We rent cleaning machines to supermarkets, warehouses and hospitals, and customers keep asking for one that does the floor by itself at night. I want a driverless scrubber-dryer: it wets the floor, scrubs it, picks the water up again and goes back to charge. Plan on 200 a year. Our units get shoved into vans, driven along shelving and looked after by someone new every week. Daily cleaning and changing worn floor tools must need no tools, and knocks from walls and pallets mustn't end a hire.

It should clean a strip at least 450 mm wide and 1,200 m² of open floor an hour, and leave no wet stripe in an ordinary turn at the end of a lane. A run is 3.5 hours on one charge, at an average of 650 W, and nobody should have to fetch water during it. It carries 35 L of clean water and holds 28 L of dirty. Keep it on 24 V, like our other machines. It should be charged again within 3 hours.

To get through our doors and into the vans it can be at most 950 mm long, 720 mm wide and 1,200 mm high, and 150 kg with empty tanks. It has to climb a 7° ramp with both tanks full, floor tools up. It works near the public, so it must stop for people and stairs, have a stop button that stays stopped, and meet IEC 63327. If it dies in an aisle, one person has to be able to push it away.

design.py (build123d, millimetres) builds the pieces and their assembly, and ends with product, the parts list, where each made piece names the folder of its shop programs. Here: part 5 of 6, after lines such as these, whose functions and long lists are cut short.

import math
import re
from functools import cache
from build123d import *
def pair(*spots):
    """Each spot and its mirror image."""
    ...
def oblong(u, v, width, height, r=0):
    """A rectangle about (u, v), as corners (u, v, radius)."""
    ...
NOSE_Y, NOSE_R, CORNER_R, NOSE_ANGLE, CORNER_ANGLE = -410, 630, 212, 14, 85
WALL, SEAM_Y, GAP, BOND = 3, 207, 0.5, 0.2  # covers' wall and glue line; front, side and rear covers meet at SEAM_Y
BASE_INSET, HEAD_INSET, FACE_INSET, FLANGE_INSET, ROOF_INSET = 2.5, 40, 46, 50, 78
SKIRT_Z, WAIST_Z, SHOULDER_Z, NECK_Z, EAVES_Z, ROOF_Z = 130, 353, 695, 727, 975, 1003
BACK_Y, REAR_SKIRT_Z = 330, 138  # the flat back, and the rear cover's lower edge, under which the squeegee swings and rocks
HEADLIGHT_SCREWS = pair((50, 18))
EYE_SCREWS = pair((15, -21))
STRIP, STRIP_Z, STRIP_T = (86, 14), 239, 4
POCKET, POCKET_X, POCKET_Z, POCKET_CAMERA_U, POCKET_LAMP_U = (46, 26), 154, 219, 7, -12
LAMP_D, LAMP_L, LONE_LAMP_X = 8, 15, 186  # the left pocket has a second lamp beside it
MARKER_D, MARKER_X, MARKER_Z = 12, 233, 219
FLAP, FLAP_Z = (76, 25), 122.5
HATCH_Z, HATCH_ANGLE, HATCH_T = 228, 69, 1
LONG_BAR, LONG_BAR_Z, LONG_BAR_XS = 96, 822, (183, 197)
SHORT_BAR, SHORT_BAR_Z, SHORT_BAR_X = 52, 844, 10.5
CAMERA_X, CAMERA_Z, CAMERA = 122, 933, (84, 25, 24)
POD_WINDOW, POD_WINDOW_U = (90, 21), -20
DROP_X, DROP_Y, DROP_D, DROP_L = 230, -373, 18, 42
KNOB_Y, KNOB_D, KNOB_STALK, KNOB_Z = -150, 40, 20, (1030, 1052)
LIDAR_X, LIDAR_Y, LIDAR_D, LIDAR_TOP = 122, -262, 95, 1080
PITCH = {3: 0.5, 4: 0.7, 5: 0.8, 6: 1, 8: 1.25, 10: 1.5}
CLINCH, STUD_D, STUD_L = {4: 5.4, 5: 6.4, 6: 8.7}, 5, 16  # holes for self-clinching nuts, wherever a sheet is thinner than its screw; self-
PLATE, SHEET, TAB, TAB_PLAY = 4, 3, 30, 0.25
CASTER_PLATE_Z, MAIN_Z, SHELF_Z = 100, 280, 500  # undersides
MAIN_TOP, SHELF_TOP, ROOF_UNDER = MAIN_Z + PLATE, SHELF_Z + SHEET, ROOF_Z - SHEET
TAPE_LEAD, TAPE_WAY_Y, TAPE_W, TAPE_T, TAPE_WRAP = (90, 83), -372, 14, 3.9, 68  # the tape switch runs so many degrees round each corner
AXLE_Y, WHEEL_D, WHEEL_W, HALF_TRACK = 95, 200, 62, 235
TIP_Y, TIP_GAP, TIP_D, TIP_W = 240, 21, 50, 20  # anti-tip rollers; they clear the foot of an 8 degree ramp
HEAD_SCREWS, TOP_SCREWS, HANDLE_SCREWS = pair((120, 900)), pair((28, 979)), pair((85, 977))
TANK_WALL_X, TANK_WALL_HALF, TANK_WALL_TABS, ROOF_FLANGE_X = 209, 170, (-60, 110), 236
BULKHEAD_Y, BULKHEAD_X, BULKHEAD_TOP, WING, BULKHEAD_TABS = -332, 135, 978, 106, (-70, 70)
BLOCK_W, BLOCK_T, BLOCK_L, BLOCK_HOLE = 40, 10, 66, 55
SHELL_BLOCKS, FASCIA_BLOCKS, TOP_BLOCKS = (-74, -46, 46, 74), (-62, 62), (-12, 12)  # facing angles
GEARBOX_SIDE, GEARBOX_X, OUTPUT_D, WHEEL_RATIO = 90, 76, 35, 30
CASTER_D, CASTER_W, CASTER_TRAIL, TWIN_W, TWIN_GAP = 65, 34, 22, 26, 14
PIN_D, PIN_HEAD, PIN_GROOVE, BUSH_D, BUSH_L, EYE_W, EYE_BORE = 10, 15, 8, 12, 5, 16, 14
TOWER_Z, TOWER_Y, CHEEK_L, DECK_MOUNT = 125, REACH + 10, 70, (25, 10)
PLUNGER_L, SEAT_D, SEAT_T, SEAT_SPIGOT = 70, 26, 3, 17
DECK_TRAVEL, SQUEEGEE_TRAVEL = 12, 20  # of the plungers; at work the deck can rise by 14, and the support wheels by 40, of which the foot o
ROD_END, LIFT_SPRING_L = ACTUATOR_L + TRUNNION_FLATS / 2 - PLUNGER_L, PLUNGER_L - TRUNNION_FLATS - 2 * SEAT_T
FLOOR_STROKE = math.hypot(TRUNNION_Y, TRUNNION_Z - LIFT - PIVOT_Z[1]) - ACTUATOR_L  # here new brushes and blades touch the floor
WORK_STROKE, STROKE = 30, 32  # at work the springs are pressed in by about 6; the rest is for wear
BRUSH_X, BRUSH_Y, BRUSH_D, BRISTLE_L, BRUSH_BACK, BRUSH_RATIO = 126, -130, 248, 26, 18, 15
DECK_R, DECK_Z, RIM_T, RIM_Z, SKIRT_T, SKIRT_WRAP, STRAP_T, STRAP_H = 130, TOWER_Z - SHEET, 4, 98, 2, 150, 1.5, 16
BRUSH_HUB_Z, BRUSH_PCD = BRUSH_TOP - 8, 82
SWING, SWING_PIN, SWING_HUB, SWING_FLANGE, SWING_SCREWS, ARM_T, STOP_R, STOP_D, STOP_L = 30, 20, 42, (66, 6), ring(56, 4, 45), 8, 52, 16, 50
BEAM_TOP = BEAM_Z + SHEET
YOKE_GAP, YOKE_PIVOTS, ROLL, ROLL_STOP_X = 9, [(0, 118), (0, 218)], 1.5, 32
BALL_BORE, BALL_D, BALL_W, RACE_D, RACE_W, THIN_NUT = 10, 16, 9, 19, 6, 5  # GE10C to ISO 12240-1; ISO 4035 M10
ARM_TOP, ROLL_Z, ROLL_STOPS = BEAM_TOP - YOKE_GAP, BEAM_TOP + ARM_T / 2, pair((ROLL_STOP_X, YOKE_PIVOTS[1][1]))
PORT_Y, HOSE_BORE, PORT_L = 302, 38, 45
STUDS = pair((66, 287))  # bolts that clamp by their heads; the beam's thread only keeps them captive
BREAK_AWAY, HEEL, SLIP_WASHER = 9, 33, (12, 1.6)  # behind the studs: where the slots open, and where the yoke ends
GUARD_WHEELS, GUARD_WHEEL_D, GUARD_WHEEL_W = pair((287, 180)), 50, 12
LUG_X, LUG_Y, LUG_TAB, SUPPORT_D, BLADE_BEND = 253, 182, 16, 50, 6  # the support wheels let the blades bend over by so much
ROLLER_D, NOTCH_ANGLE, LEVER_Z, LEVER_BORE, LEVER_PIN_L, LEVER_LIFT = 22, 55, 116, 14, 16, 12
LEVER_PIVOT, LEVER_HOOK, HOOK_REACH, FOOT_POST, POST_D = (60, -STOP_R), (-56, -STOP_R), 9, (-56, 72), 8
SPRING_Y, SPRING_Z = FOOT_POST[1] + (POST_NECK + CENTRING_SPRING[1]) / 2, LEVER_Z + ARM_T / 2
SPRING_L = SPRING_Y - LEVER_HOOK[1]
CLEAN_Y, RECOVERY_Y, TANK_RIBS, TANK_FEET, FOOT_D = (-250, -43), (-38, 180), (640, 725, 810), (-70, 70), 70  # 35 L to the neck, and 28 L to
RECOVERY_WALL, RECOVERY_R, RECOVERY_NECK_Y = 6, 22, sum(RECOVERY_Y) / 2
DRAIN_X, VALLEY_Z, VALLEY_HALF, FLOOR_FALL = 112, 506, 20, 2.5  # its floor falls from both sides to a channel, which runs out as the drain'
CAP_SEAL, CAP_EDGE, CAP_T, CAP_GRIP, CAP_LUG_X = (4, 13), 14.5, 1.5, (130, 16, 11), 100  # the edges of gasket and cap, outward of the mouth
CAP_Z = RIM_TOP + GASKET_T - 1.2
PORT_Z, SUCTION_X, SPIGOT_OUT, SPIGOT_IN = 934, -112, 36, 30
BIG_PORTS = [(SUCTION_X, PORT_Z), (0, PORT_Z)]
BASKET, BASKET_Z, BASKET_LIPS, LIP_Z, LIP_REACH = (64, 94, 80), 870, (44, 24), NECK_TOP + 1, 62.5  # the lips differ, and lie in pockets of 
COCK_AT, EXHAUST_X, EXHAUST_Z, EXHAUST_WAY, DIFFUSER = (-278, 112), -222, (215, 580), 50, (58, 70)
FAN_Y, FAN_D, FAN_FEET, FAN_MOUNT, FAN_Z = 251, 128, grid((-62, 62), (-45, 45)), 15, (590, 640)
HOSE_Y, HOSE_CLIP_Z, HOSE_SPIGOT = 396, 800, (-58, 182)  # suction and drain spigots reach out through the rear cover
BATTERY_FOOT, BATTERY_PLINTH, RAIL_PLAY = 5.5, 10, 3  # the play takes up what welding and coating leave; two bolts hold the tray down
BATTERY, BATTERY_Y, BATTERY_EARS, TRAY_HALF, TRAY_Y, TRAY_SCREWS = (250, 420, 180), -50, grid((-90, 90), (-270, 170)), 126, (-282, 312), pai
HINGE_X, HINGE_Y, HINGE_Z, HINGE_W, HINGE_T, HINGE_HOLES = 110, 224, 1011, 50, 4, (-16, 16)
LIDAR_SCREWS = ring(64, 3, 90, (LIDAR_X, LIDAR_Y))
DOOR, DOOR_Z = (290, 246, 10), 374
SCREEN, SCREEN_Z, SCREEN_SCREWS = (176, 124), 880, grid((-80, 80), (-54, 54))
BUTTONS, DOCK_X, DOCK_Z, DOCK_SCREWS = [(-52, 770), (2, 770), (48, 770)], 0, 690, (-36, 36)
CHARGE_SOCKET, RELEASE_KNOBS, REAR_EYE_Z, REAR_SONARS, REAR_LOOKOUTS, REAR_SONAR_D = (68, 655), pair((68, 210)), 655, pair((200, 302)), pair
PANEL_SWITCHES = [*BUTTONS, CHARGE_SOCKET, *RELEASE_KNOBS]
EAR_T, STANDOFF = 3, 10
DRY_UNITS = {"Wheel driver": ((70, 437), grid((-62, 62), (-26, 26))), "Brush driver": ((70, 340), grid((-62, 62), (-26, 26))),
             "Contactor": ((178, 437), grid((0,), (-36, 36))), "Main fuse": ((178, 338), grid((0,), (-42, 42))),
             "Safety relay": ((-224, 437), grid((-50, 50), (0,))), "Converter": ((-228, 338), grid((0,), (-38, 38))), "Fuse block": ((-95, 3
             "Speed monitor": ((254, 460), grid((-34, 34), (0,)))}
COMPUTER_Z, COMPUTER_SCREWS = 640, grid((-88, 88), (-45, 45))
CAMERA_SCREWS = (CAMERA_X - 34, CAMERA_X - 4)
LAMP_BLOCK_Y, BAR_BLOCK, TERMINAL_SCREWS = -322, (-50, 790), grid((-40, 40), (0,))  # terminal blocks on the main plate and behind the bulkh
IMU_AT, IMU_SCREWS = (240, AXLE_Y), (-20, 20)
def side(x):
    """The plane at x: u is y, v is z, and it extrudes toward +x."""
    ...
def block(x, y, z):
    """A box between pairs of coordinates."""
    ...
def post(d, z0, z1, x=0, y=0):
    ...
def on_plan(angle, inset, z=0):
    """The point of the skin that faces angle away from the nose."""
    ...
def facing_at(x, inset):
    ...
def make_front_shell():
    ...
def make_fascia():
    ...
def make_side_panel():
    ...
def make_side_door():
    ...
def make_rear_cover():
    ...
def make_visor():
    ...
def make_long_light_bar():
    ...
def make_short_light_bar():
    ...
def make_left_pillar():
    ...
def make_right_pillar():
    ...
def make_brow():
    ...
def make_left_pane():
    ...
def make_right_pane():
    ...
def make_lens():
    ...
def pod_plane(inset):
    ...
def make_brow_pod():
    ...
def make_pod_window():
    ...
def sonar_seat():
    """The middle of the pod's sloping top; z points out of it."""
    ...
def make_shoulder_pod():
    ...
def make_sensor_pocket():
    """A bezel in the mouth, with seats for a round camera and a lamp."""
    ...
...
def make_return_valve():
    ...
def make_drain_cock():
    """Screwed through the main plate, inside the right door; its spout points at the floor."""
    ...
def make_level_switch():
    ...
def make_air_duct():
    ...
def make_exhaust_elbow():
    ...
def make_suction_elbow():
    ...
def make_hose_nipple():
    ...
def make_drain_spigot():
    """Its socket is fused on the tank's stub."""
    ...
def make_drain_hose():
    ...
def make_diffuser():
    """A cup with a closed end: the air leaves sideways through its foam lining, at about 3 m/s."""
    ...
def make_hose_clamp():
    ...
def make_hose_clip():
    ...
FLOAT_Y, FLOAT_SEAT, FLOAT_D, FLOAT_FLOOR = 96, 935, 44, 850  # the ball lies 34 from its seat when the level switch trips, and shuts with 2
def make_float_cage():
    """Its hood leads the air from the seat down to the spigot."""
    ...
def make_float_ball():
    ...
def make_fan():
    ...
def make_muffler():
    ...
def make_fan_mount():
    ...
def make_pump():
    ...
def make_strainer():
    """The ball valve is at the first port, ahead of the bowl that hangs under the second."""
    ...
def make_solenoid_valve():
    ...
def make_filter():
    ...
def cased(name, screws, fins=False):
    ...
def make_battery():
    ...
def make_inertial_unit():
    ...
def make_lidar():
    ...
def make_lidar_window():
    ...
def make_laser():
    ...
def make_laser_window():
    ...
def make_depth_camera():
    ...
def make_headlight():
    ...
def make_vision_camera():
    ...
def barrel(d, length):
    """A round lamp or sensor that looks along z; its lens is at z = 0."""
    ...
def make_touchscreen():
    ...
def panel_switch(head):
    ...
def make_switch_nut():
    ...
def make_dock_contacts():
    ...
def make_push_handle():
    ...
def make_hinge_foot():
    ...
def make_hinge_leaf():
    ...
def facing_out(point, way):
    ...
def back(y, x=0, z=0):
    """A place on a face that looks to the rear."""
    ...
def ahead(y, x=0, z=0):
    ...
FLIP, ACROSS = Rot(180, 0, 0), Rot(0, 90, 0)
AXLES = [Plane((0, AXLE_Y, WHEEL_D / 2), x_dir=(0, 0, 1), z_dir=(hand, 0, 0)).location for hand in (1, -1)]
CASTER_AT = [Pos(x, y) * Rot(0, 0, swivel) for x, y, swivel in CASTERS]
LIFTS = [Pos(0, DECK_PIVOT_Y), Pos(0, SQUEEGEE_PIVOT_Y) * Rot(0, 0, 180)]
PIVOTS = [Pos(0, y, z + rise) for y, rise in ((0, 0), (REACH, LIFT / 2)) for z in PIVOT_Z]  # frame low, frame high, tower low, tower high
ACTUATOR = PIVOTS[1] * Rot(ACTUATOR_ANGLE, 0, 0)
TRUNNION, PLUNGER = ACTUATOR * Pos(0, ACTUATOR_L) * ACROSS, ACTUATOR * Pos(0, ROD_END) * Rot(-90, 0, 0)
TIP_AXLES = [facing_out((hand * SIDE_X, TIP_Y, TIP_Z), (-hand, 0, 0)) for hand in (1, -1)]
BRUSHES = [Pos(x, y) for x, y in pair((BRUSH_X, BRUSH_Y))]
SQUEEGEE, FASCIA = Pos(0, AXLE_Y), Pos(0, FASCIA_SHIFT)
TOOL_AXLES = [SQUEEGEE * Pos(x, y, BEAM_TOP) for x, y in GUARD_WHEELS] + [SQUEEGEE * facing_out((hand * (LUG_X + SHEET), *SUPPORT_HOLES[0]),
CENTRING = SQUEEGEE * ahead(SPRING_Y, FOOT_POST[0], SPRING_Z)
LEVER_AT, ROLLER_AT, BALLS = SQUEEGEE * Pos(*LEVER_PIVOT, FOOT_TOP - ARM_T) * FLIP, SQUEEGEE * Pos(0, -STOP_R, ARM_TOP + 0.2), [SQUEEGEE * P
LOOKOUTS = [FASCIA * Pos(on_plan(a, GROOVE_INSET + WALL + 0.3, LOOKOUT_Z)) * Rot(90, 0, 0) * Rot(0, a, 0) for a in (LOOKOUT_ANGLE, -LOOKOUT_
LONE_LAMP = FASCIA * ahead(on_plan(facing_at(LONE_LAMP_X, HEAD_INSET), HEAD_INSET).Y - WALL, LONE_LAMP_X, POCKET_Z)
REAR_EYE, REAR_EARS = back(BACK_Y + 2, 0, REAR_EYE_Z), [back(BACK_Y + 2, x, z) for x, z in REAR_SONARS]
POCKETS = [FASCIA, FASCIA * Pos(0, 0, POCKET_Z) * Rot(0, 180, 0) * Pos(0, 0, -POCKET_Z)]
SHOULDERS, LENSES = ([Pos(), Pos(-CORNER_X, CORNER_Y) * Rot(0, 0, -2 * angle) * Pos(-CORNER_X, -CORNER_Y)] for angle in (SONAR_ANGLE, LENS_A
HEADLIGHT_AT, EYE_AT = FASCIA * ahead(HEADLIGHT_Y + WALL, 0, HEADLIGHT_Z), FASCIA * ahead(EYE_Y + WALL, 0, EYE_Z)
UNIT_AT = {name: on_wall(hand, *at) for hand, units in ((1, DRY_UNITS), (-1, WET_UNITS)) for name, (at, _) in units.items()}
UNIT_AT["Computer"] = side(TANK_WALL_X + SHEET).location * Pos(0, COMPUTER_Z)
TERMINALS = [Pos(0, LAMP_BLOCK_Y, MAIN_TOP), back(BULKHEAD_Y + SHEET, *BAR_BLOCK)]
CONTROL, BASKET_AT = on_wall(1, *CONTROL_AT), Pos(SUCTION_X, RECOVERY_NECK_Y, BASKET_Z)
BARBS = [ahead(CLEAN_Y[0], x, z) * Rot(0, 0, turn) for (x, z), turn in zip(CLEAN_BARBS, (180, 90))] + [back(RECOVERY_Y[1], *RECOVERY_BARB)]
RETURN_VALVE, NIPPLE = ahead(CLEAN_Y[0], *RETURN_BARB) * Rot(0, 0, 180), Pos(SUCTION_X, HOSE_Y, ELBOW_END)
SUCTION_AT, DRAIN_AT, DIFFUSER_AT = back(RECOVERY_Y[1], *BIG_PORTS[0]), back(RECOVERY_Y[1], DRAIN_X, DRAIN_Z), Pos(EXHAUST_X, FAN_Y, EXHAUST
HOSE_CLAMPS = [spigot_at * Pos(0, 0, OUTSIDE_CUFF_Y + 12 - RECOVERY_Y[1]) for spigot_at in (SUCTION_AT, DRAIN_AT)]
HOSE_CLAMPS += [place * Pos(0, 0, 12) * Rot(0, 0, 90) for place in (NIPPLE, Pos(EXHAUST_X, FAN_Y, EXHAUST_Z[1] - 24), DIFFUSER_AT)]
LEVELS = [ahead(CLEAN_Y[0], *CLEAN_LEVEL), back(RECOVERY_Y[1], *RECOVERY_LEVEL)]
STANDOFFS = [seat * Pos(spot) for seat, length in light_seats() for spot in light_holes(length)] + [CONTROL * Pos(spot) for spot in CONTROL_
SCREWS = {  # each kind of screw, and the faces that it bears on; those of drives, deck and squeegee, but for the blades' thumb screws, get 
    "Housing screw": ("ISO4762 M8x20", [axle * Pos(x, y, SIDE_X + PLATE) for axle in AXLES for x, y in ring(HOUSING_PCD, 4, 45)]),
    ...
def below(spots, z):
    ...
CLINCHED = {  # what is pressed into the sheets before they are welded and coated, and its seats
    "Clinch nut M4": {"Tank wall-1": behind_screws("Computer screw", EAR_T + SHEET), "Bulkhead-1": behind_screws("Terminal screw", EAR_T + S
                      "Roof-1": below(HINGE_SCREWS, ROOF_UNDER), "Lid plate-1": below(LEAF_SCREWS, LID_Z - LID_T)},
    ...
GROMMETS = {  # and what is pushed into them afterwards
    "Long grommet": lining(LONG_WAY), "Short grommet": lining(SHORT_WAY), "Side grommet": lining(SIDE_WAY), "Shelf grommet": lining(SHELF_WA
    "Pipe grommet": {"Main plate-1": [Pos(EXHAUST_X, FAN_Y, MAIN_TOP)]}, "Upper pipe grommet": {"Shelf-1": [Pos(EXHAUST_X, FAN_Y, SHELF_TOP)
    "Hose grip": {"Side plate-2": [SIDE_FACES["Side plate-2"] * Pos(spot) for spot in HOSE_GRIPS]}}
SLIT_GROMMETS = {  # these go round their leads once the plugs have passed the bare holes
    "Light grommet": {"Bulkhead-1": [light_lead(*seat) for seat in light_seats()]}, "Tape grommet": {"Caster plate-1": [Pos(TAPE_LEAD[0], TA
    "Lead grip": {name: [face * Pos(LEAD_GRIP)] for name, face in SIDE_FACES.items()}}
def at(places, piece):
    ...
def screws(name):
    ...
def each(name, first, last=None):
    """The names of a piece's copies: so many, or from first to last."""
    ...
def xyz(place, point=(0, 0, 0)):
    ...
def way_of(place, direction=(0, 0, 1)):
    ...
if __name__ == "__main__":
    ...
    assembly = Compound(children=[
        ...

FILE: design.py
        SQUEEGEE * make_squeegee_yoke(),  # Squeegee yoke-1

        *at(BALLS, make_yoke_ball()),  # Yoke ball
        *at(BALLS, make_yoke_race()),  # Yoke race
        *at([ball * Pos(0, 0, z) for z in (-BALL_W / 2 - THIN_NUT, BALL_W / 2) for ball in BALLS], make_pitch_nut()),  # Pitch nut
        *screws("Pitch bolt"),  # Pitch bolt
        *screws("Roll stop"),  # Roll stop
        SQUEEGEE * make_squeegee_beam(),  # Squeegee beam-1
        SQUEEGEE * make_rear_blade_wall(),  # Rear blade wall-1
        SQUEEGEE * make_front_blade_wall(),  # Front blade wall-1
        SQUEEGEE * make_rear_blade(),  # Rear blade-1
        SQUEEGEE * make_front_blade(),  # Front blade-1
        SQUEEGEE * make_rear_strap(),  # Rear strap-1
        SQUEEGEE * make_front_strap(),  # Front strap-1
        SQUEEGEE * Pos(0, PORT_Y, BEAM_TOP) * make_suction_port(),  # Suction port-1
        *at([SQUEEGEE * side(x).location for x in (LUG_X, -LUG_X - SHEET)], make_support_lug()),  # Support lug
        *screws("Beam stud"),  # Beam stud
        *at([SQUEEGEE * Pos(x, y, BEAM_TOP + ARM_T) for x, y in STUDS], make_slip_washer()),  # Slip washer
        *at([SQUEEGEE * Pos(x, y, BEAM_TOP + ARM_T + SLIP_WASHER[1]) for x, y in STUDS], make_thumb_nut()),  # Thumb nut
        *at([axle * Pos(0, 0, 0.2) for axle in TOOL_AXLES[:2]], make_guard_wheel()),  # Guard wheel
        *at([axle * Pos(0, 0, 0.2) for axle in TOOL_AXLES[2:]], make_support_wheel()),  # Support wheel
        *at(TOOL_AXLES, shoulder_screw(8, GUARD_WHEEL_W)),  # Shoulder screw
        *at([axle * Pos(0, 0, -SHEET) * FLIP for axle in TOOL_AXLES[:2]], lock_nut(6)),  # Shoulder nut
        *at([axle * Pos(0, 0, -SHEET) * FLIP for axle in TOOL_AXLES[2:]], make_support_nut()),  # Support nut
        *screws("Blade screw"),  # Blade screw

        UNIT_AT["Wheel driver"] * cased("Wheel driver", DRY_UNITS["Wheel driver"][1]),  # Wheel driver-1
        UNIT_AT["Brush driver"] * cased("Brush driver", DRY_UNITS["Brush driver"][1], (-18, 18)),  # Brush driver-1
        UNIT_AT["Contactor"] * cased("Contactor", DRY_UNITS["Contactor"][1]),  # Contactor-1
        UNIT_AT["Main fuse"] * cased("Main fuse", DRY_UNITS["Main fuse"][1]),  # Main fuse-1
        UNIT_AT["Safety relay"] * cased("Safety relay", DRY_UNITS["Safety relay"][1]),  # Safety relay-1
        UNIT_AT["Speed monitor"] * cased("Speed monitor", DRY_UNITS["Speed monitor"][1]),  # Speed monitor-1
        UNIT_AT["Converter"] * cased("Converter", DRY_UNITS["Converter"][1], (-22, -14, 14, 22)),  # Converter-1
        UNIT_AT["Fuse block"] * cased("Fuse block", DRY_UNITS["Fuse block"][1]),  # Fuse block-1
        UNIT_AT["Computer"] * cased("Computer", COMPUTER_SCREWS, range(-70, 71, 10)),  # Computer-1
        *at(TERMINALS, cased("Lamp terminals", TERMINAL_SCREWS)),  # Lamp terminals
        CONTROL * Pos(0, 0, STANDOFF) * make_control_board(),  # Control board-1
        *at([seat * Pos(0, 0, STANDOFF) for seat, _ in light_seats()[:2]], make_long_light_board()),  # Long light board
        light_seats()[2][0] * Pos(0, 0, STANDOFF) * make_short_light_board(),  # Short light board-1
        *at(STANDOFFS, make_board_standoff()),  # Board standoff
        Pos(*IMU_AT, MAIN_TOP) * make_inertial_unit(),  # Inertial unit-1
        make_laser(),  # Laser-1
        make_laser_window(),  # Laser window-1
        make_lidar(),  # Lidar-1
        Pos(LIDAR_X, LIDAR_Y) * make_lidar_window(),  # Lidar window-1
        ahead(BULKHEAD_Y, CAMERA_X, CAMERA_Z) * make_depth_camera(),  # Depth camera-1
        make_battery_tray(),  # Battery tray-1
        Pos(0, BATTERY_Y, MAIN_TOP + SHEET) * make_battery(),  # Battery-1
        *screws("Unit screw"),  # Unit screw
        *screws("Computer screw"),  # Computer screw
        *screws("Terminal screw"),  # Terminal screw
        *screws("Sensor screw"),  # Sensor screw
        *screws("Board screw"),  # Board screw
        *screws("Camera screw"),  # Camera screw
        *screws("Lidar screw"),  # Lidar screw
        *at([Pos(x, y, MAIN_TOP + SHEET + BATTERY_FOOT) for x, y in BATTERY_EARS], lock_nut(5)),  # Battery nut
        *screws("Tray bolt"),  # Tray bolt
        *screws("Tray stop"),  # Tray stop
        *screws("Shelf screw"),  # Shelf screw

        make_clean_tank(),  # Clean tank-1
        make_recovery_tank(),  # Recovery tank-1
        make_clean_filler(),  # Clean filler-1
        make_recovery_filler(),  # Recovery filler-1
        make_recovery_cap(),  # Recovery cap-1
        Pos(0, RECOVERY_NECK_Y, CAP_Z + CAP_T) * make_cap_grip(),  # Cap grip-1
        make_recovery_gasket(),  # Recovery gasket-1
        back(RECOVERY_Y[1], *BIG_PORTS[1]) * spigot(-SPIGOT_IN, SPIGOT_OUT),  # Tank spigot-1
        SUCTION_AT * spigot(*HOSE_SPIGOT),  # Hose spigot-1
        DRAIN_AT * make_drain_spigot(),  # Drain spigot-1
        *at(BARBS, make_tank_barb()),  # Tank barb
        RETURN_VALVE * make_return_valve(),  # Return valve-1
        Pos(*COCK_AT, MAIN_TOP) * make_drain_cock(),  # Drain cock-1
        *at(LEVELS, make_level_switch()),  # Level switch
        BASKET_AT * make_debris_basket(),  # Debris basket-1
        *at([BASKET_AT * side(x - 0.5).location for x, in pair((BASKET[0] / 2 - 1,))], make_basket_end()),  # Basket end
        make_float_cage(),  # Float cage-1
        Pos(0, FLOAT_Y, FLOAT_FLOOR + FLOAT_D / 2) * make_float_ball(),  # Float ball-1
        Pos(0, FAN_Y) * make_fan(),  # Fan-1
        *at([Pos(x, y, SHELF_TOP) for x, y in FAN_SCREWS], make_fan_mount()),  # Fan mount
        facing_out((MUFFLER_X, FAN_Y, FAN_OUTLET_Z), (-1, 0, 0)) * make_muffler(),  # Muffler-1
        make_exhaust_elbow(),  # Exhaust elbow-1
        DIFFUSER_AT * make_exhaust_pipe(),  # Exhaust pipe-1
        DIFFUSER_AT * make_diffuser(),  # Diffuser-1
        make_air_duct(),  # Air duct-1
        make_suction_elbow(),  # Suction elbow-1
        NIPPLE * make_hose_nipple(),  # Hose nipple-1
        make_drain_hose(),  # Drain hose-1
        *at(HOSE_CLAMPS, make_hose_clamp()),  # Hose clamp
        back(BACK_Y, DRAIN_X, HOSE_CLIP_Z) * make_hose_clip(),  # Hose clip-1
        *at([UNIT_AT["Dosing pump"], UNIT_AT["Recycling pump"]], make_pump()),  # Pump
        *at([UNIT_AT["Clean strainer"], UNIT_AT["Recycling strainer"]], make_strainer()),  # Strainer
        UNIT_AT["Solenoid valve"] * make_solenoid_valve(),  # Solenoid valve-1
        UNIT_AT["Coarse filter"] * make_filter(),  # Coarse filter-1
        UNIT_AT["Fine filter"] * make_filter(),  # Fine filter-1
        *screws("Fan screw"),  # Fan screw

        make_bumper_bar(),  # Bumper bar-1
        fused([tape_band(TAPE_T, TAPE_LEAD[1] - TAPE_W / 2, TAPE_LEAD[1] + TAPE_W / 2, TAPE_WRAP)]),  # Tape switch-1
        make_left_guard(),  # Left guard-1
        make_right_guard(),  # Right guard-1
        *at(below(pair((DROP_X, DROP_Y)), 68) + [mount * LOOKOUT_LENS for mount in LOOKOUTS], barrel(DROP_D, DROP_L)),  # Drop sensor
        *at(LOOKOUTS, make_lookout_mount()),  # Lookout mount
        FASCIA * make_fascia(),  # Fascia-1
        HEADLIGHT_AT * make_headlight(),  # Headlight-1
        EYE_AT * make_vision_camera(),  # Vision camera-1
        FASCIA * ahead(NOSE_Y + BASE_INSET + 3.2, 0, STRIP_Z) * make_copper_strip(),  # Copper strip-1
        FASCIA * ahead(NOSE_Y + BASE_INSET + 3.6, 0, FLAP_Z) * make_service_flap(),  # Service flap-1
        *at(POCKETS, make_sensor_pocket()),  # Sensor pocket
        *at([pocket * ahead(-341, POCKET_X + POCKET_CAMERA_U, POCKET_Z) for pocket in POCKETS] + [REAR_EYE], barrel(16, 22)),  # Pocket camera
        *at([pocket * ahead(-343, POCKET_X + POCKET_LAMP_U, POCKET_Z) for pocket in POCKETS] + [LONE_LAMP], barrel(LAMP_D, LAMP_L)),  # Pocket lamp
        *at([FASCIA * ahead(-324, x, z) for x, z in pair((MARKER_X, MARKER_Z))], barrel(MARKER_D - 0.1, 20)),  # Marker lamp
        *at([FASCIA, FASCIA * Pos(0, 0, HATCH_Z) * Rot(0, 180, 0) * Pos(0, 0, -HATCH_Z)], make_side_hatch()),  # Side hatch
        make_front_shell(),  # Front shell-1
        *at([shift * Pos(on_plan(a, inset, z)) * Rot(0, 0, a) for shift, inset, z, angles in ((FASCIA, FASCIA_INSIDE, MAIN_TOP, FASCIA_BLOCKS), (Pos(), SHELL_INSIDE, SHELF_TOP, SHELL_BLOCKS)) for a in angles], make_cover_block()),  # Cover block
        *at([FASCIA * Pos(on_plan(a, TOP_INSIDE, SHELF_Z - BLOCK_T)) * Rot(0, 0, a) for a in TOP_BLOCKS], make_top_block()),  # Top block
        *at(SHOULDERS, make_shoulder_pod()),  # Shoulder pod
        *at([shoulder * sonar_seat().location for shoulder in SHOULDERS], fused([slab(oblong(0, 0, 22, 15, 2), -8, 0.3)])),  # Sonar
        make_visor(),  # Visor-1
        *at([ahead(on_plan(facing_at(x, FACE_INSET), FACE_INSET).Y + 4.5, x, LONG_BAR_Z) for x, in pair(*zip(LONG_BAR_XS))], make_long_light_bar()),  # Long light bar
        *at([ahead(NOSE_Y + FACE_INSET + 5.5, x, SHORT_BAR_Z) for x in (SHORT_BAR_X, -SHORT_BAR_X)], make_short_light_bar()),  # Short light bar
        make_left_pillar(),  # Left pillar-1
        make_right_pillar(),  # Right pillar-1
        make_left_pane(),  # Left pane-1
        make_right_pane(),  # Right pane-1
        *at(LENSES, make_lens()),  # Lens
        make_brow(),  # Brow-1
        make_brow_pod(),  # Brow pod-1
        pod_plane(25.8).location * Pos(POD_WINDOW_U, CAMERA_Z) * make_pod_window(),  # Pod window-1
        *at([Pos(), Rot(0, 0, 180)], make_side_panel()),  # Side panel
        *at([Pos(), Rot(0, 0, 180)], make_side_door()),  # Side door
        *at([facing_out((hand * (TANK_WALL_X + SHEET), y, z), (hand, 0, 0)) for hand in (1, -1) for y, z in HEAD_SCREWS], make_panel_standoff()),  # Panel standoff
        make_rear_cover(),  # Rear cover-1
        back(BACK_Y, 0, DOOR_Z) * make_service_door(),  # Service door-1
        back(BACK_Y, 0, SCREEN_Z) * make_touchscreen(),  # Touchscreen-1
        back(BACK_Y, *BUTTONS[0]) * panel_switch([post(16, 5, 16), revolved([(0, 16), (20, 16), (20, 26, 5), (0, 28)])]),  # Stop button-1
        back(BACK_Y, *BUTTONS[1]) * panel_switch([post(18, 5, 12), block((-1, 1), (-11, 11), (12, 34))]),  # Key switch-1
        back(BACK_Y, *BUTTONS[2]) * panel_switch([post(21, 5, 9)]),  # Reset button-1
        back(BACK_Y, *CHARGE_SOCKET) * panel_switch([post(27, 5, 14)]),  # Charge socket-1
        *at([back(BACK_Y, x, z) for x, z in RELEASE_KNOBS], panel_switch([post(10, 5, 16), post(30, 16, 26)])),  # Release knob
        *at([ahead(BACK_Y - WALL, x, z) for x, z in PANEL_SWITCHES], make_switch_nut()),  # Switch nut
        *at(REAR_EARS, barrel(REAR_SONAR_D, 20)),  # Rear sonar
        back(BACK_Y, 0, HANDLE_SCREWS[0][1]) * make_push_handle(),  # Push handle-1
        back(BACK_Y, DOCK_X, DOCK_Z) * make_dock_contacts(),  # Dock contacts-1
        *screws("Dish screw"),  # Dish screw
        *screws("Block screw"),  # Block screw
        *screws("Top screw"),  # Top screw
        *screws("Head screw"),  # Head screw
        *screws("Roof screw"),  # Roof screw
        *screws("Panel screw"),  # Panel screw
        *screws("Thumb screw"),  # Thumb screw
        *screws("Handle screw"),  # Handle screw
        *screws("Door screw"),  # Door screw
        *screws("Console screw"),  # Console screw

        make_lid_plate(),  # Lid plate-1
        make_lid_dome(),  # Lid dome-1
        make_clean_gasket(),  # Clean gasket-1
        Pos(0, KNOB_Y) * make_lid_knob(),  # Lid knob-1
        *at([Pos(HINGE_X, 0), Pos(-HINGE_X, 0)], make_hinge_foot()),  # Hinge foot
        *at([Pos(HINGE_X, 0), Pos(-HINGE_X, 0)], make_hinge_leaf()),  # Hinge leaf
        *screws("Leaf screw"),  # Leaf screw
        *screws("Hinge screw"),  # Hinge screw
        *screws("Knob screw"),  # Knob screw
    ])

    GREY, DARK, BLACK, STEEL = "#3f525c paint", "#232c33 paint", "#14181c plastic", "stainless steel"
    MADE = {  # material, finish, pieces
        ("mild steel S235", "#1c2024 paint"): "Main plate, Side plate, Axle rib, Tray rail, Caster plate, Bumper hoop, Deck cheek, Squeegee cheek, Dry wall, Wet wall, Battery tray",
        ("aluminium 5754", "#1c2024 paint"): "Shelf, Tank wall, High tank rail, Low tank rail, Bulkhead",
        ("aluminium 5754", DARK): "Roof",
        ("stainless steel 304", STEEL): "Axle washer, Brush washer, Swing washer, Lift link, Tower foot, Swing foot, Tower cheek, Deck plate, Deck rim, Skirt strap, Squeegee arm, Squeegee yoke, Centring lever, Swing pin, Squeegee beam, Support lug, Rear blade wall, Front blade wall, Rear strap, Front strap, Suction port, Exhaust pipe, Debris basket, Basket end, Recovery cap, Cap grip, Deck spring, Squeegee spring",
        ("spring steel", "zinc steel"): "Centring spring",
        ("stainless steel 304", "#101316 paint"): "Lid plate",
        ("stainless steel 303", STEEL): "Wheel shaft, Wheel spacer",
        ("stainless steel 420", STEEL): "Lift pin",
        ("phosphor bronze", "bronze"): "Trunnion, Centring roller",
        ("aluminium 6061-T6", "aluminium"): "Bearing housing, Brush hub, Swing hub",
        ("aluminium 6061-T6", "#101316 paint"): "Lid knob",
        ("acetal (POM)", "#d9d9d4 plastic"): "Pin sleeve, Spring seat, Short spring seat, Lever bush, Guard wheel, Support wheel",
        ("acetal (POM)", BLACK): "Tip roller",
        ("rubber EPDM", "#202020 rubber"): "Clean filler, Recovery filler",
        ("rubber NR", "#2a2a2a rubber"): "Deck skirt",
        ("rubber NR", "#9c2f24 rubber"): "Rear blade, Front blade",
        ("foam", "#1e252b plastic"): "Bumper bar, Left guard, Right guard",
        ("foam", "#202020 rubber"): "Recovery gasket, Clean gasket",
        ("HDPE", "#cfd6d8 plastic"): "Clean tank",
        ("HDPE", "#59626a plastic"): "Recovery tank",
        ("ABS", GREY): "Front shell, Side panel, Side door, Rear cover",
        ("ABS", DARK): "Fascia, Service flap, Side hatch, Left pillar, Right pillar, Brow, Brow pod, Service door",
        ("ABS", BLACK): "Lid dome, Cover block, Top block",
        ("PA12", GREY): "Shoulder pod",
        ("PA12", BLACK): "Sensor pocket, Lookout mount",
        ("PC", "#050608 plastic"): "Visor",
        ("acrylic", "#16384a plastic"): "Left pane, Right pane",
        ("acrylic", "#07090c plastic"): "Lens, Pod window",
        ("acrylic", "#ffffff plastic"): "Long light bar, Short light bar",
        ("copper", "copper"): "Copper strip",
        ("FR4", "green plastic"): "Control board, Long light board, Short light board"}

    def thread(d, start, end, male=False, pitch=None):
        return {"male": male, "d": d, "pitch": pitch or PITCH[d], "from": list(start), "to": list(end)}

    def taps(d, spots, z0, z1):
        return [thread(d, (u, v, z0), (u, v, z1)) for u, v in spots]

    def bought(name, grams, finish=BLACK, threads=None, material=None):
        return {"bought": name, "grams": grams, "finish": finish, **({"threads": threads} if threads else {}), **({"material": material} if material else {})}

    WHEEL_DRIVE, WHEEL_GEARS = "brushless motor 24 V 200 W with two-output safety encoder, and spring brake with hand release", "hypoid right-angle gearbox 30:1 with hollow output"
    BRUSH_DRIVE, BRUSH_GEARS = "brushless motor 24 V 150 W with Hall sensors", "sealed planetary gearbox 15:1"
    MOTOR_TAPS = [[thread(5, xyz(seat, (x, y, 0)), xyz(seat, (x, y, -8))) for x, y in MOTOR_SCREWS] for seat in MOTOR_SEATS]
    LIFT_DRIVE = "linear actuator 24 V 750 N, 40 mm stroke, self-locking, guided rod tapped M8, with end switches and position feedback, IP65"
    WHEEL, CASTER, TWIN = "drive wheel 200 x 62, polyurethane on aluminium, keyed bore 20", "swivel caster 65 x 34, M10 stem", "twin swivel caster 65, M10 stem"
    LIDAR, LASER, FLOAT, HINGE = "360 degree 3D lidar 12 V 9 W", "2D safety laser scanner 24 V 3 W", "vacuum shut-off float with cage, demister mesh and hood for a 38 spigot", "torque hinge 3.5 N m, 90 degrees"
    BRUSH, SPHERICAL = "disc brush 248, polypropylene, with a steel ring for magnets", "stainless spherical plain bearing GE10C, PTFE lined"
    STEM = [thread(10, (0, 0, CASTER_PLATE_Z), (0, 0, CASTER_PLATE_Z + 18), True)]
    BARREL = [thread(22, (0, 0, 0), (0, 0, -16), True, 1)]
    BOUGHT = {
        "Inner ring": {"bought": "BEARING 6204"}, "Outer ring": {"bought": "BEARING 6204"}, "Pin clip": {"bought": "DIN6799 8"}, "Thumb nut": {"bought": "DIN466 M6"},
        "Swing inner ring": {"bought": "BEARING 6804"}, "Swing outer ring": {"bought": "BEARING 6804"}, "Slip washer": {"bought": "NYLON M6"}, "Tower nut": {"bought": "ISO7040 M6"}, "Tip nut": {"bought": "ISO7040 M8"},
        "Shaft circlip": bought("circlip DIN 471 20", 1.3, STEEL, material="stainless spring steel 301") | {"flexible": True},
        "Bore circlip": bought("circlip DIN 472 47", 7, STEEL, material="stainless spring steel 301") | {"flexible": True},
        "Caster nut": {"bought": "ISO7040 M10"}, "Shoulder nut": {"bought": "ISO7040 M6"}, "Battery nut": {"bought": "ISO7040 M5"},
        "Yoke ball": bought(SPHERICAL, 5, STEEL, material="stainless steel 420"), "Yoke race": bought(SPHERICAL, 6, STEEL, material="stainless steel 304"), "Pitch nut": {"bought": "ISO4035 M10", "finish": STEEL},
        "Magnet": {"bought": "MAGNET 12x3"}, "Stud": {"bought": "STUD M5x16"},
        **{f"Clinch nut M{d}": {"bought": f"CLINCH M{d}"} for d in CLINCH},
        "Stop pin": bought("stainless dowel pin ISO 2338 16 x 50", 79, STEEL, material="stainless steel 304"), "Drive pin": bought("grooved pin ISO 8740 8 x 20", 8, STEEL, material="stainless steel 303"),
        "Axle lock washer": bought("wedge-lock washer pair M8", 2, STEEL, material="stainless steel 316"), "Hub lock washer": bought("wedge-lock washer pair M6", 1, STEEL, material="stainless steel 316"),
        "Lip seal": bought("shaft seal 25 x 47 x 7", 15, "black rubber", material="rubber NBR"),
        "Wheel key": bought("parallel key DIN 6885 A 6 x 6 x 36", 10, "steel"), "Brush key": bought("parallel key DIN 6885 A 5 x 5 x 18", 3, "steel"),
        "Wheel gearbox": bought(WHEEL_GEARS, 1700, "aluminium", MOTOR_TAPS[0]), "Wheel output": bought(WHEEL_GEARS, 300, "steel"), "Wheel input": bought(WHEEL_GEARS, 50, "steel"),
        "Wheel motor": bought(WHEEL_DRIVE, 1300), "Wheel rotor": bought(WHEEL_DRIVE, 600, "steel"), "Wheel brake": bought(WHEEL_DRIVE, 450, "zinc steel"), "Wheel encoder": bought(WHEEL_DRIVE, 50),
        "Wheel hub": bought(WHEEL, 1100, "#2b2f33 paint", material="aluminium A356"), "Tyre": bought(WHEEL, 550, "#15171a rubber", material="TPU"),
        "Caster stem": bought(CASTER, 110, "blackened steel", STEM), "Caster fork": bought(CASTER, 210, "blackened steel"), "Caster wheel": bought(CASTER, 130),
        "Twin stem": bought(TWIN, 110, "blackened steel", STEM), "Twin fork": bought(TWIN, 230, "blackened steel"), "Twin wheel": bought(TWIN, 210),
        "Link bush": bought("flanged polymer bush 10 x 12 x 5", 0.5, "#5a5d52 plastic", material="PA6"),
        "Roller bush": bought("PTFE-lined wrapped bronze bush ISO 3547 16 x 18 x 20", 8, "bronze", material="phosphor bronze"),
        "Actuator case": bought(LIFT_DRIVE, 700, "aluminium"), "Actuator rod": bought(LIFT_DRIVE, 150, "zinc steel", [thread(8, (0, ROD_END, 0), (0, ROD_END - 16, 0))]),
        "Deck mount": bought("rubber mount 25 x 10, two studs M6", 20, "black rubber", [thread(6, (0, 0, 0), (0, 0, -8), True), thread(6, (0, 0, DECK_MOUNT[1]), (0, 0, DECK_MOUNT[1] + 13), True)]),
        "Brush gearbox": bought(BRUSH_GEARS, 1100, "aluminium", MOTOR_TAPS[1]), "Brush input": bought(BRUSH_GEARS, 38, "steel"), "Brush motor": bought(BRUSH_DRIVE, 1200), "Brush rotor": bought(BRUSH_DRIVE, 550, "steel"),
        "Brush output": bought(BRUSH_GEARS, 120, "steel", taps(6, [(0, 0)], BRUSH_HUB_Z + 0.5, BRUSH_HUB_Z + 14)),
        "Brush": bought(BRUSH, 750, "#1d1f22 plastic", material="PP"), "Brush plate": bought(BRUSH, 90, STEEL, material="stainless steel 430"),
        "Nozzle": bought("hose barb M6 for 8 mm hose", 12, STEEL, [thread(6, (0, 0, 0), (0, 0, -8), True)], "stainless steel 304"),
        "Spring post": bought("grooved spring anchor post M8", 9, STEEL, [thread(8, (0, 0, 0), (0, 0, -7), True)], "stainless steel 304"),
        **{name: bought(f"shoulder screw ISO 7379 {d} x {length}, M{m}, knurled head", grams, STEEL, [thread(m, (0, 0, 0), (0, 0, -reach), True)], "stainless steel 304")
           for name, d, length, grams in (("Shoulder screw", 8, GUARD_WHEEL_W, 12), ("Tip axle", 10, TIP_W, 27), ("Lever pivot", PIN_D, LEVER_PIN_L, 24), ("Plunger", PIN_D, PLUNGER_L, 58)) for m, reach, _, _ in [SHOULDER_SCREWS[d]]},
        "Panel screw": bought("flanged button screw ISO 7380-2 M5 x 10", 2.6, "blackened steel", [thread(5, (0, 0, 0), (0, 0, -10), True)]),
        "Thumb screw": bought("knurled thumb screw DIN 464 M5 x 10", 15, "blackened steel", [thread(5, (0, 0, 0), (0, 0, -10), True)]),
        "Blade screw": bought("knurled thumb screw DIN 464 M4 x 10", 8, STEEL, [thread(4, (0, 0, 0), (0, 0, -10), True)], "stainless steel 303"),
        "Support nut": bought("flat knurled thumb nut DIN 467 M6", 20, STEEL, [thread(6, (0, 0, 0), (0, 0, 6))], "stainless steel 303"),
        "Wheel driver": bought("dual brushless driver 24 V, 2 x 25 A peak, CAN, safe torque off, two brake outputs, braking chopper", 520, "aluminium"),
        "Brush driver": bought("dual brushless driver 24 V, 2 x 20 A peak, CAN, safe torque off, current sensing", 500, "aluminium"),
        "Contactor": bought("safety contactor 24 V 100 A with mirror contact and precharge resistor", 350), "Main fuse": bought("fuse holder with 70 A fuse and return stud", 150, "#b3261e plastic"),
        "Safety relay": bought("configurable safety relay 24 V 5 W, ten two-channel inputs, three safe outputs, safe extension bus, CAN", 380, "#e3b800 plastic"), "Converter": bought("DC converter 24 V to 12 V 8 A", 240, "aluminium"),
        "Speed monitor": bought("extension of the safety relay 24 V 2 W: safe speed and direction of two encoders, and two two-channel inputs", 110, "#e3b800 plastic"),
        "Fuse block": bought("split blade fuse block with return bus: 7.5 A, 2 A and 2 A permanent, 20 A and 7.5 A switched", 200),
        "Lamp terminals": bought("two-pole terminal block, six ways", 45, "#8a8f94 plastic"),
        "Computer": bought("navigation computer 12 V 25 W with Wi-Fi and 4G", 1100, "#30353a paint"), "Inertial unit": bought("inertial unit 5 V", 30, "#c8601e paint"),
        **{name: bought(kind, grams, "black rubber", material="rubber EPDM") for name, kind, grams in (
            ("Long grommet", "oval grommet 210 x 56 for 4 mm sheet", 9), ("Short grommet", "oval grommet 70 x 44 for 4 mm sheet", 4), ("Side grommet", "oval grommet 120 x 56 for 4 mm sheet", 6),
            ("Shelf grommet", "oval grommet 120 x 44 for 3 mm sheet", 5), ("Corner grommet", "oval grommet 64 x 56 for 3 mm sheet", 4),
            ("Light grommet", "slit grommet for a 10 mm hole in 3 mm sheet", 0.5), ("Tape grommet", "slit grommet for a 10 mm hole in 4 mm sheet", 0.5),
            ("Pipe grommet", "grommet 50 for a 38 mm pipe in 4 mm sheet", 8), ("Upper pipe grommet", "grommet 50 for a 38 mm pipe in 3 mm sheet", 7),
            ("Lead grip", "slit strain-relief grommet 25 for a 7 mm cable", 4), ("Hose grip", "strain-relief grommet 16 for a 12 mm hose", 1))},
        "Board standoff": bought("hexagon standoff M3 x 10", 2, "brass", [thread(3, (0, 0, 0), (0, 0, -5), True), thread(3, (0, 0, STANDOFF), (0, 0, STANDOFF - 7))]),
        "Panel standoff": bought("hexagon standoff M5 x 60", 24, "zinc steel", [thread(5, (0, 0, 0), (0, 0, 15)), thread(5, (0, 0, PANEL_STANDOFF), (0, 0, PANEL_STANDOFF - 15))]),
        "Laser": bought(LASER, 170), "Laser window": bought(LASER, 8, "#7a4a2a plastic"),

        "Lidar": bought(LIDAR, 760, "#6b7278 paint", taps(4, LIDAR_SCREWS, ROOF_Z, ROOF_Z + 9)), "Lidar window": bought(LIDAR, 70, "#0a1050 plastic"),
        "Depth camera": bought("depth camera USB 5 V 2.5 W", 80, BLACK, taps(3, [(u - CAMERA_X, 0) for u in CAMERA_SCREWS], 0, 7)),
        "Battery": bought("LiFePO4 battery 25.6 V 100 Ah with protection circuit, thermistors, CAN and a fused, switched charge port", 22000, "#1f3a5f paint"),
        "Tank spigot": bought("spin-weld tank spigot 38", 30, "#59626a plastic", material="HDPE"), "Tank barb": bought("spin-weld elbow barb for 8 mm hose", 6, "#cfd6d8 plastic", material="HDPE"),
        "Hose spigot": bought("spin-weld tank spigot 38, 240 long", 85, "#59626a plastic", material="HDPE"), "Return valve": bought("spin-weld elbow barb with check valve, for 8 mm hose", 9, "#cfd6d8 plastic", material="HDPE"),
        "Drain cock": bought("drain cock M10 with barb for 8 mm hose", 60, "nickel", [thread(10, (0, 0, 0), (0, 0, -8), True)]), "Hose nipple": bought("hose nipple 38", 18, BLACK, material="PP"),
        "Exhaust elbow": bought("push-on hose elbow 38, short", 70, "black rubber", material="rubber EPDM"), "Roof seal": bought("self-adhesive EPDM foam wedge strip 8 x 3", 8, "black rubber", material="foam"),
        "Level switch": bought("side-entry float switch with expanding seal", 25, "#e8e8e0 plastic", material="PP"),
        "Float cage": bought(FLOAT, 160, BLACK, material="PP"), "Float ball": bought(FLOAT, 25, "#f0f0ea plastic", material="PP"),
        "Fan": bought("brushless bypass vacuum fan 24 V 300 W 12 kPa with driver and tacho output", 1900, "aluminium"), "Muffler": bought("foam-lined silencer 38", 140, material="PP"),
        "Fan mount": bought("rubber mount 15 x 15, M5", 9, "black rubber", [thread(5, (0, 0, 0), (0, 0, -6), True), thread(5, (0, 0, FAN_MOUNT), (0, 0, FAN_MOUNT - 7))]),
        "Air duct": bought("push-on hose 38 with elbow", 150, "black rubber", material="rubber EPDM"), "Suction elbow": bought("push-on hose elbow 38", 120, "black rubber", material="rubber EPDM"),
        "Drain hose": bought("drain hose 38 with cap", 300, "black rubber", material="rubber EPDM"), "Hose clip": bought("hose clip 44", 15, BLACK, taps(4, [(0, 0)], 0, 10), "PA6"),
        "Drain spigot": bought("socket-fusion spigot 44 to 38, 176 long", 65, "#59626a plastic", material="HDPE"), "Diffuser": bought("push-on exhaust diffuser 38, foam lined, with closed end", 50, material="PP"),
        "Hose clamp": bought("worm-drive hose clamp 32 to 50", 22, STEEL, material="stainless steel 304"),
        "Pump": bought("diaphragm pump 24 V 20 W, 2 L/min", 560), "Strainer": bought("strainer with ball valve, 8 mm barbs", 110, "#d7dde0 plastic"),
        "Solenoid valve": bought("solenoid valve 24 V 6 W, normally closed, twin outlet", 180),
        "Coarse filter": bought("filter canister with 50 micron cartridge", 520, "#2f6fb0 plastic"), "Fine filter": bought("filter canister with 10 micron cartridge", 520, "#2f6fb0 plastic"),
        "Tape switch": bought("safety tape switch 700 mm with end resistor", 50), "Drop sensor": bought("time-of-flight drop sensor 24 V 0.5 W, 0.05 to 1 m, with safety output", 25),
        "Headlight": bought("sealed LED headlight 24 V 5 W", 130, "#ffffff plastic", taps(3, HEADLIGHT_SCREWS, 0, -8)),
        "Vision camera": bought("vision camera USB 5 V 1.5 W", 45, "#07090c plastic", taps(3, EYE_SCREWS, 0, -8)),
        "Pocket camera": bought("obstacle camera USB 5 V 1 W", 12, "#07090c plastic"), "Pocket lamp": bought("LED lamp 8 mm 24 V 0.3 W", 3, "#ffffff plastic"),
        "Marker lamp": bought("LED lamp 12 mm 24 V 0.5 W", 5, "#ffffff plastic"), "Sonar": bought("ultrasonic sensor 5 V", 6, "#07090c plastic"), "Rear sonar": bought("sealed ultrasonic sensor 18 mm 5 V", 10, "#07090c plastic"),
        "Touchscreen": bought("touchscreen 7 inch 12 V 6 W", 520, BLACK, taps(4, SCREEN_SCREWS, 0, 9)),
        "Stop button": bought("emergency stop button 22 mm, two break contacts", 60, "#c8201a plastic", BARREL), "Key switch": bought("key switch 22 mm", 60, "chrome", BARREL),
        "Reset button": bought("push button 22 mm", 35, "#1e5fc0 plastic", BARREL), "Switch nut": bought("panel nut M22 x 1", 5, BLACK, [thread(22, (0, 0, 0), (0, 0, 5), pitch=1)]),
        "Charge socket": bought("two-pole charging socket 22 mm with cap, 29 V 20 A", 40, BLACK, BARREL), "Release knob": bought("pull knob 22 mm with twist lock, Bowden cable and two positive-opening interlock contacts", 90, "#e3b800 plastic", BARREL),
        "Push handle": bought("bow handle, 170 between its screws", 150, BLACK, material="PA6-GF30"),
        "Dock contacts": bought("two-pole docking contact block 29 V 60 A", 140, "brass", taps(4, [(u, 0) for u in DOCK_SCREWS], 0, 9)),
        "Hinge foot": bought(HINGE, 55, "#101316 paint"), "Hinge leaf": bought(HINGE, 30, "#101316 paint")}

    pieces = {name: {"folder": name.lower().replace(" ", "_"), "material": material, "finish": finish} for (material, finish), names in MADE.items() for name in names.split(", ")}
    pieces |= {name: {"bought": size, "finish": "blackened steel" if name in ("Dish screw", "Roof screw", "Door screw") else STEEL} for name, (size, _) in SCREWS.items()} | BOUGHT

    # ------------------------------------------------------------ what moves
    X, Y, UP = [1, 0, 0], [0, 1, 0], [0, 0, 1]
    bodies, joints, loops, couples, drives, stops, springs = {"frame": ["Main plate-1"]}, [], [], [], [], [], []

    def moving(name, copies, on, where, axis, kind="hinge", body=None, **more):
        bodies[body or name] = copies
        joints.append({"name": name, "type": kind, "on": on, "moves": body or name, "at": where, "axis": axis, **more})

    def of(k, names):
        return [f"{name}-{k}" for name in names.split(", ")]

    def held(table, *sheets):
        """The copies of a table that sit in these sheets, each with its sheet and the side that it comes from."""
        rows = [(f"{name}-{k}", sheet, way_of(seat, (0, 0, -1 if name == "Stud" else 1)))
                for name, places in table.items() for k, (sheet, seat) in enumerate([(sheet, seat) for sheet, seats in places.items() for seat in seats], 1)]
        return [row for row in rows if row[1] in sheets or not sheets]

    def nuts_in(sheet):
        return [copy for copy, _, _ in held(CLINCHED, sheet)]

    for k, hand, axle in zip((1, 2), ("left", "right"), AXLES):
        paired = [copy for name in ("Inner ring", "Wheel key") for copy in each(name, 2 * k - 1, 2 * k)]
        moving(f"{hand} wheel", of(k, "Wheel shaft, Shaft circlip, Wheel spacer, Wheel output, Wheel hub, Tyre, Axle washer, Axle lock washer, Axle screw") + paired, "frame", xyz(axle, (0, 0, HALF_TRACK)), X)
        moving(f"{hand} wheel rotor", of(k, "Wheel rotor, Wheel input"), "frame", xyz(axle * MOTOR_SEAT), UP)
        couples.append({"follows": f"{hand} wheel rotor", "drive": f"{hand} wheel", "ratio": WHEEL_RATIO, "between": of(k, "Wheel input, Wheel output"), "unit": True})
        drives.append({"joint": f"{hand} wheel", "by": of(k, "Wheel motor, Wheel rotor"), "rated": 17, "peak": 34, "speed": 600, "brake": True})
        moving(f"{hand} tip roller", of(k, "Tip roller"), "frame", xyz(TIP_AXLES[k - 1], (0, 0, TIP_W / 2)), X)

    for name, caster, fork, wheels in zip(("left", "right", "middle"), CASTER_AT, ("Caster fork-1", "Caster fork-2", "Twin fork-1"), (["Caster wheel-1"], ["Caster wheel-2"], ["Twin wheel-1"])):
        moving(f"{name} swivel", [fork], "frame", xyz(caster, (0, 0, CASTER_PLATE_Z - 8)), UP)
        moving(f"{name} caster", wheels, f"{name} swivel", xyz(caster, (0, CASTER_TRAIL, CASTER_D / 2)), way_of(caster, X))

    DECK = ["Deck plate-1", "Deck rim-1", "Deck skirt-1", "Skirt strap-1", *each("Brush gearbox", 2), *each("Brush motor", 2), *each("Nozzle", 2), *each("Deck mount", 4), *each("Tower nut", 4), *each("Brush motor screw", 8), *each("Motor screw", 9, 16), *each("Skirt screw", 8)]
    DECK += ["Tower foot-1", *nuts_in("Deck plate-1")]
    CARRIER = of(1, "Swing foot, Swing pin, Swing washer, Swing screw, Spring post, Lever pivot") + ["Hub lock washer-3", *each("Swing inner ring", 2)]
    DOWN_STROKE, SEATS = round(FLOOR_STROKE, 2), [each("Spring seat", 2), ["Spring seat-3", "Short spring seat-1"]]
    for k, name, carrier, lift, load, travel in zip((0, 1), ("deck", "squeegee"), ("deck", "carrier"), LIFTS, (DECK, CARRIER), (DECK_TRAVEL, SQUEEGEE_TRAVEL)):
        across, pins = way_of(lift, X), [*each("Lift pin", 4 * k + 3, 4 * k + 4), *each("Pin clip", 4 * k + 3, 4 * k + 4)]
        for row, link in enumerate(("lower", "upper")):
            n = 2 * k + row
            moving(f"{name} {link} link", [f"Lift link-{n + 1}", *each("Link bush", 4 * n + 1, 4 * n + 4)], "frame", xyz(lift * PIVOTS[row]), across)
        moving(f"{name} tower", [*load, *each("Tower cheek", 2 * k + 1, 2 * k + 2), *pins], f"{name} lower link", xyz(lift * PIVOTS[2]), across, body=carrier)
        moving(f"{name} actuator", [f"Actuator case-{k + 1}", *each("Pin sleeve", 2 * k + 1, 2 * k + 2)], "frame", xyz(lift * PIVOTS[1]), across)
        rod_body, slider, seats = f"{name} rod", f"{name} trunnion", SEATS[k]
        moving(f"{name} lift", [*of(k + 1, "Actuator rod, Plunger"), seats[0]], f"{name} actuator", xyz(lift * ACTUATOR, (0, 100, 0)), way_of(lift * PLUNGER), "slide", rod_body,
               range=[0, STROKE], after={f"{name} float": 0})  # off the floor, the spring keeps the trunnion against the plunger's head
        moving(f"{name} float", [f"Trunnion-{k + 1}", f"Shaft circlip-{k + 3}", seats[1]], rod_body, xyz(lift * TRUNNION), way_of(lift * PLUNGER * FLIP), "slide", slider,
               range=[0, travel], after={f"{name} lift": DOWN_STROKE})
        stops += [{"joint": f"{name} float", "at": 0, "between": of(k + 1, "Trunnion, Plunger")}, {"joint": f"{name} float", "at": travel, "between": seats}]
        springs.append({"copy": f"{name.capitalize()} spring-1", "from": [rod_body, xyz(lift * PLUNGER, (0, 0, SEAT_T))], "to": [slider, xyz(lift * PLUNGER, (0, 0, SEAT_T + LIFT_SPRING_L))]})
        loops += [{"between": [f"{name} upper link", carrier], "at": xyz(lift * PIVOTS[3]), "axis": across}, {"between": [slider, carrier], "at": xyz(lift * TRUNNION), "axis": across}]
        drives.append({"joint": f"{name} lift", "by": of(k + 1, "Actuator case, Actuator rod"), "rated": 750, "peak": 900, "speed": 7, "brake": True})

    def in_hub(name, k):
        return each(name, 3 * k - 2, 3 * k)

    for k, hand, brush in zip((1, 2), ("left", "right"), BRUSHES):
        moving(f"{hand} brush", of(k, "Brush output, Brush key, Brush hub, Brush washer, Hub lock washer, Hub screw, Brush, Brush plate") + in_hub("Drive pin", k) + in_hub("Magnet", k), "deck", xyz(brush, (0, 0, DECK_Z)), UP)
        moving(f"{hand} brush rotor", of(k, "Brush rotor, Brush input"), "deck", xyz(brush, (0, 0, BRUSH_GEARBOX_TOP)), UP)
        couples.append({"follows": f"{hand} brush rotor", "drive": f"{hand} brush", "ratio": BRUSH_RATIO, "between": of(k, "Brush input, Brush output"), "unit": True})
        drives.append({"joint": f"{hand} brush", "by": of(k, "Brush motor, Brush rotor"), "rated": 6.5, "peak": 13, "speed": 1200})

    ARM = of(1, "Squeegee arm, Swing hub, Stop pin") + each("Flange screw", 4) + each("Pitch nut", 4) + [copy for name in ("Swing outer ring", "Pitch bolt", "Yoke ball", "Roll stop") for copy in each(name, 2)]
    TOOL = of(1, "Squeegee yoke, Squeegee beam, Rear blade wall, Front blade wall, Rear blade, Front blade, Rear strap, Front strap, Suction port")
    TOOL += [*each("Blade screw", 10), *each("Shoulder screw", 4), *each("Shoulder nut", 2), *[copy for name in ("Support nut", "Yoke race", "Support lug", "Beam stud", "Slip washer", "Thumb nut") for copy in each(name, 2)]]
    moving("squeegee swing", ARM, "carrier", xyz(SQUEEGEE, (0, 0, SWING_SEATS[1])), UP, body="swing arm", range=[-SWING, SWING])
    moving("squeegee roll", TOOL, "swing arm", xyz(BALLS[1]), Y, body="squeegee", range=[-ROLL, ROLL])
    moving("centring roller", of(1, "Centring roller, Roller bush"), "swing arm", xyz(ROLLER_AT, (0, 0, SPRING_Z - ARM_TOP)), UP)
    moving("centring lever", of(1, "Centring lever, Lever bush"), "carrier", xyz(SQUEEGEE, (*LEVER_PIVOT, SPRING_Z)), UP, range=[0, LEVER_LIFT])
    springs.append({"copy": "Centring spring-1", "from": ["carrier", xyz(CENTRING)], "to": ["centring lever", xyz(CENTRING, (0, 0, SPRING_L))]})
    stops += [{"joint": "squeegee roll", "at": angle, "between": ["Squeegee yoke-1", f"Roll stop-{k}"]} for k, angle in ((1, ROLL), (2, -ROLL))]
    for k, hand in ((1, "left"), (2, "right")):
        moving(f"{hand} guard wheel", of(k, "Guard wheel"), "squeegee", xyz(TOOL_AXLES[k - 1], (0, 0, GUARD_WHEEL_W / 2)), UP)
        moving(f"{hand} support wheel", of(k, "Support wheel"), "squeegee", xyz(TOOL_AXLES[k + 1], (0, 0, GUARD_WHEEL_W / 2)), X)
    LID = of(1, "Lid plate, Lid dome, Clean gasket, Lid knob, Knob screw") + each("Hinge leaf", 2) + each("Leaf screw", 4) + nuts_in("Lid plate-1")
    moving("lid", LID, "frame", [0, HINGE_Y, HINGE_Z], [-1, 0, 0], range=[0, 90], holds_by=["Hinge foot-1", "Hinge leaf-1"])
    FLOAT_RISE = round(FLOAT_SEAT - FLOAT_FLOOR - FLOAT_D / 2 - math.sqrt(FLOAT_D ** 2 - HOSE_BORE ** 2) / 2, 1)
    moving("float", ["Float ball-1"], "frame", [0, FLOAT_Y, FLOAT_FLOOR + FLOAT_D / 2], UP, "slide", range=[0, FLOAT_RISE], holds_by="load")

    # ------------------------------------------------------------ joins
    def joined(how, base, copies):
        return [[copy, base, how] for copy in copies]

    joins = [  # the frames are MIG welded, the stainless parts TIG welded, and the tanks' fittings spin welded
        *joined("weld", "Main plate-1", each("Side plate", 2) + each("Deck cheek", 2) + each("Squeegee cheek", 2) + each("Axle rib", 4) + ["Dry wall-1", "Wet wall-1"]),
        *[[f"Axle rib-{k}", f"Side plate-{2 - k % 2}", "weld"] for k in range(1, 5)], ["Tray rail-1", "Dry wall-1", "weld"], ["Tray rail-2", "Wet wall-1", "weld"],
        *joined("weld", "Caster plate-1", each("Side plate", 2) + each("Deck cheek", 2) + ["Bumper hoop-1"]),
        *joined("weld", "Shelf-1", each("Tank wall", 2) + of(1, "High tank rail, Low tank rail, Bulkhead")),
        *joined("weld", "Squeegee beam-1", of(1, "Rear blade wall, Front blade wall, Suction port") + each("Support lug", 2)),
        *joined("weld", "Tower foot-1", each("Tower cheek", 2)), *joined("weld", "Swing foot-1", each("Tower cheek", 3, 4) + ["Swing pin-1"]),
        ["Deck rim-1", "Deck plate-1", "weld"], *joined("weld", "Debris basket-1", each("Basket end", 2)), ["Stop pin-1", "Squeegee arm-1", "weld"],
        *joined("weld", "Clean tank-1", each("Tank barb", 2) + ["Return valve-1"]), *joined("weld", "Recovery tank-1", of(1, "Hose spigot, Drain spigot, Tank spigot") + ["Tank barb-3"]),
        ["Cap grip-1", "Recovery cap-1", "weld"], ["Recovery gasket-1", "Recovery cap-1", "glue"], ["Recovery gasket-1", "Recovery filler-1", "rests"],
        *[[copy, sheet, "press"] for copy, sheet, _ in held(CLINCHED | GROMMETS | SLIT_GROMMETS)],
        ["Level switch-1", "Clean tank-1", "press"], ["Level switch-2", "Recovery tank-1", "press"],  # a nut swells their seals in the holes
        *[join for k in (1, 2) for join in joined("press", f"Bearing housing-{k}", [f"Outer ring-{2 * k}", f"Lip seal-{k}"]) + joined("press", f"Wheel shaft-{k}", each("Inner ring", 2 * k - 1, 2 * k))],
        *[[*of(k, f"{name} rotor, {name} input"), "press"] for name in ("Wheel", "Brush") for k in (1, 2)],  # each shaft slides into its sleeve and drives it by a flat
        *[join for k in (1, 2) for join in joined("press", f"Brush hub-{k}", in_hub("Drive pin", k)) + joined("glue", f"Brush hub-{k}", in_hub("Magnet", k)) + joined("magnet", f"Brush plate-{k}", in_hub("Magnet", k))],
        *[join for k in range(1, 5) for join in joined("press", f"Lift link-{k}", each("Link bush", 4 * k - 3, 4 * k))],
        ["Swing outer ring-1", "Swing hub-1", "press"], ["Swing inner ring-2", "Swing pin-1", "press"], ["Lever bush-1", "Centring lever-1", "press"], ["Roller bush-1", "Centring roller-1", "press"],
        *joined("glue", "Squeegee yoke-1", each("Yoke race", 2)),  # with retaining compound
        *[join for k in (1, 2) for join in joined("press", f"Actuator case-{k}", each("Pin sleeve", 2 * k - 1, 2 * k))],
        *joined("press", "Tank spigot-1", ["Air duct-1", "Float cage-1"]), *joined("press", "Fan-1", ["Air duct-1", "Muffler-1"]),  # hoses are stretched on by hand
        *joined("press", "Suction elbow-1", ["Hose spigot-1", "Hose nipple-1"]), ["Drain hose-1", "Drain spigot-1", "press"], *joined("press", "Exhaust elbow-1", ["Muffler-1", "Exhaust pipe-1"]), ["Diffuser-1", "Exhaust pipe-1", "press"],
        *[[f"Hose clamp-{k}", f"{hose}-1", "clamp"] for k, hose in enumerate(("Suction elbow", "Drain hose", "Suction elbow", "Exhaust elbow", "Diffuser"), 1)],
        *joined("glue", "Roof-1", of(1, "Clean filler, Recovery filler, Roof seal")), *[[f"{name} filler-1", f"{name} tank-1", "press"] for name in ("Clean", "Recovery")], ["Debris basket-1", "Recovery filler-1", "rests"],
        *joined("glue", "Bumper hoop-1", of(1, "Bumper bar, Tape switch, Left guard, Right guard")), ["Drop sensor-1", "Left guard-1", "glue"], ["Drop sensor-2", "Right guard-1", "glue"],
        *joined("glue", "Fascia-1", of(1, "Copper strip, Service flap") + each("Sensor pocket", 2) + each("Marker lamp", 2) + each("Side hatch", 2) + each("Cover block", 2) + each("Top block", 2) + each("Lookout mount", 2) + ["Pocket lamp-3"]),
        *joined("glue", "Rear cover-1", each("Lookout mount", 3, 4) + each("Rear sonar", 2) + ["Pocket camera-3"]), *[[f"Drop sensor-{k + 2}", f"Lookout mount-{k}", "glue"] for k in range(1, 5)],
        *[join for k in (1, 2) for join in joined("glue", f"Sensor pocket-{k}", of(k, "Pocket camera, Pocket lamp")) + [[f"Sonar-{k}", f"Shoulder pod-{k}", "glue"]]],
        *joined("glue", "Front shell-1", each("Cover block", 3, 6)),
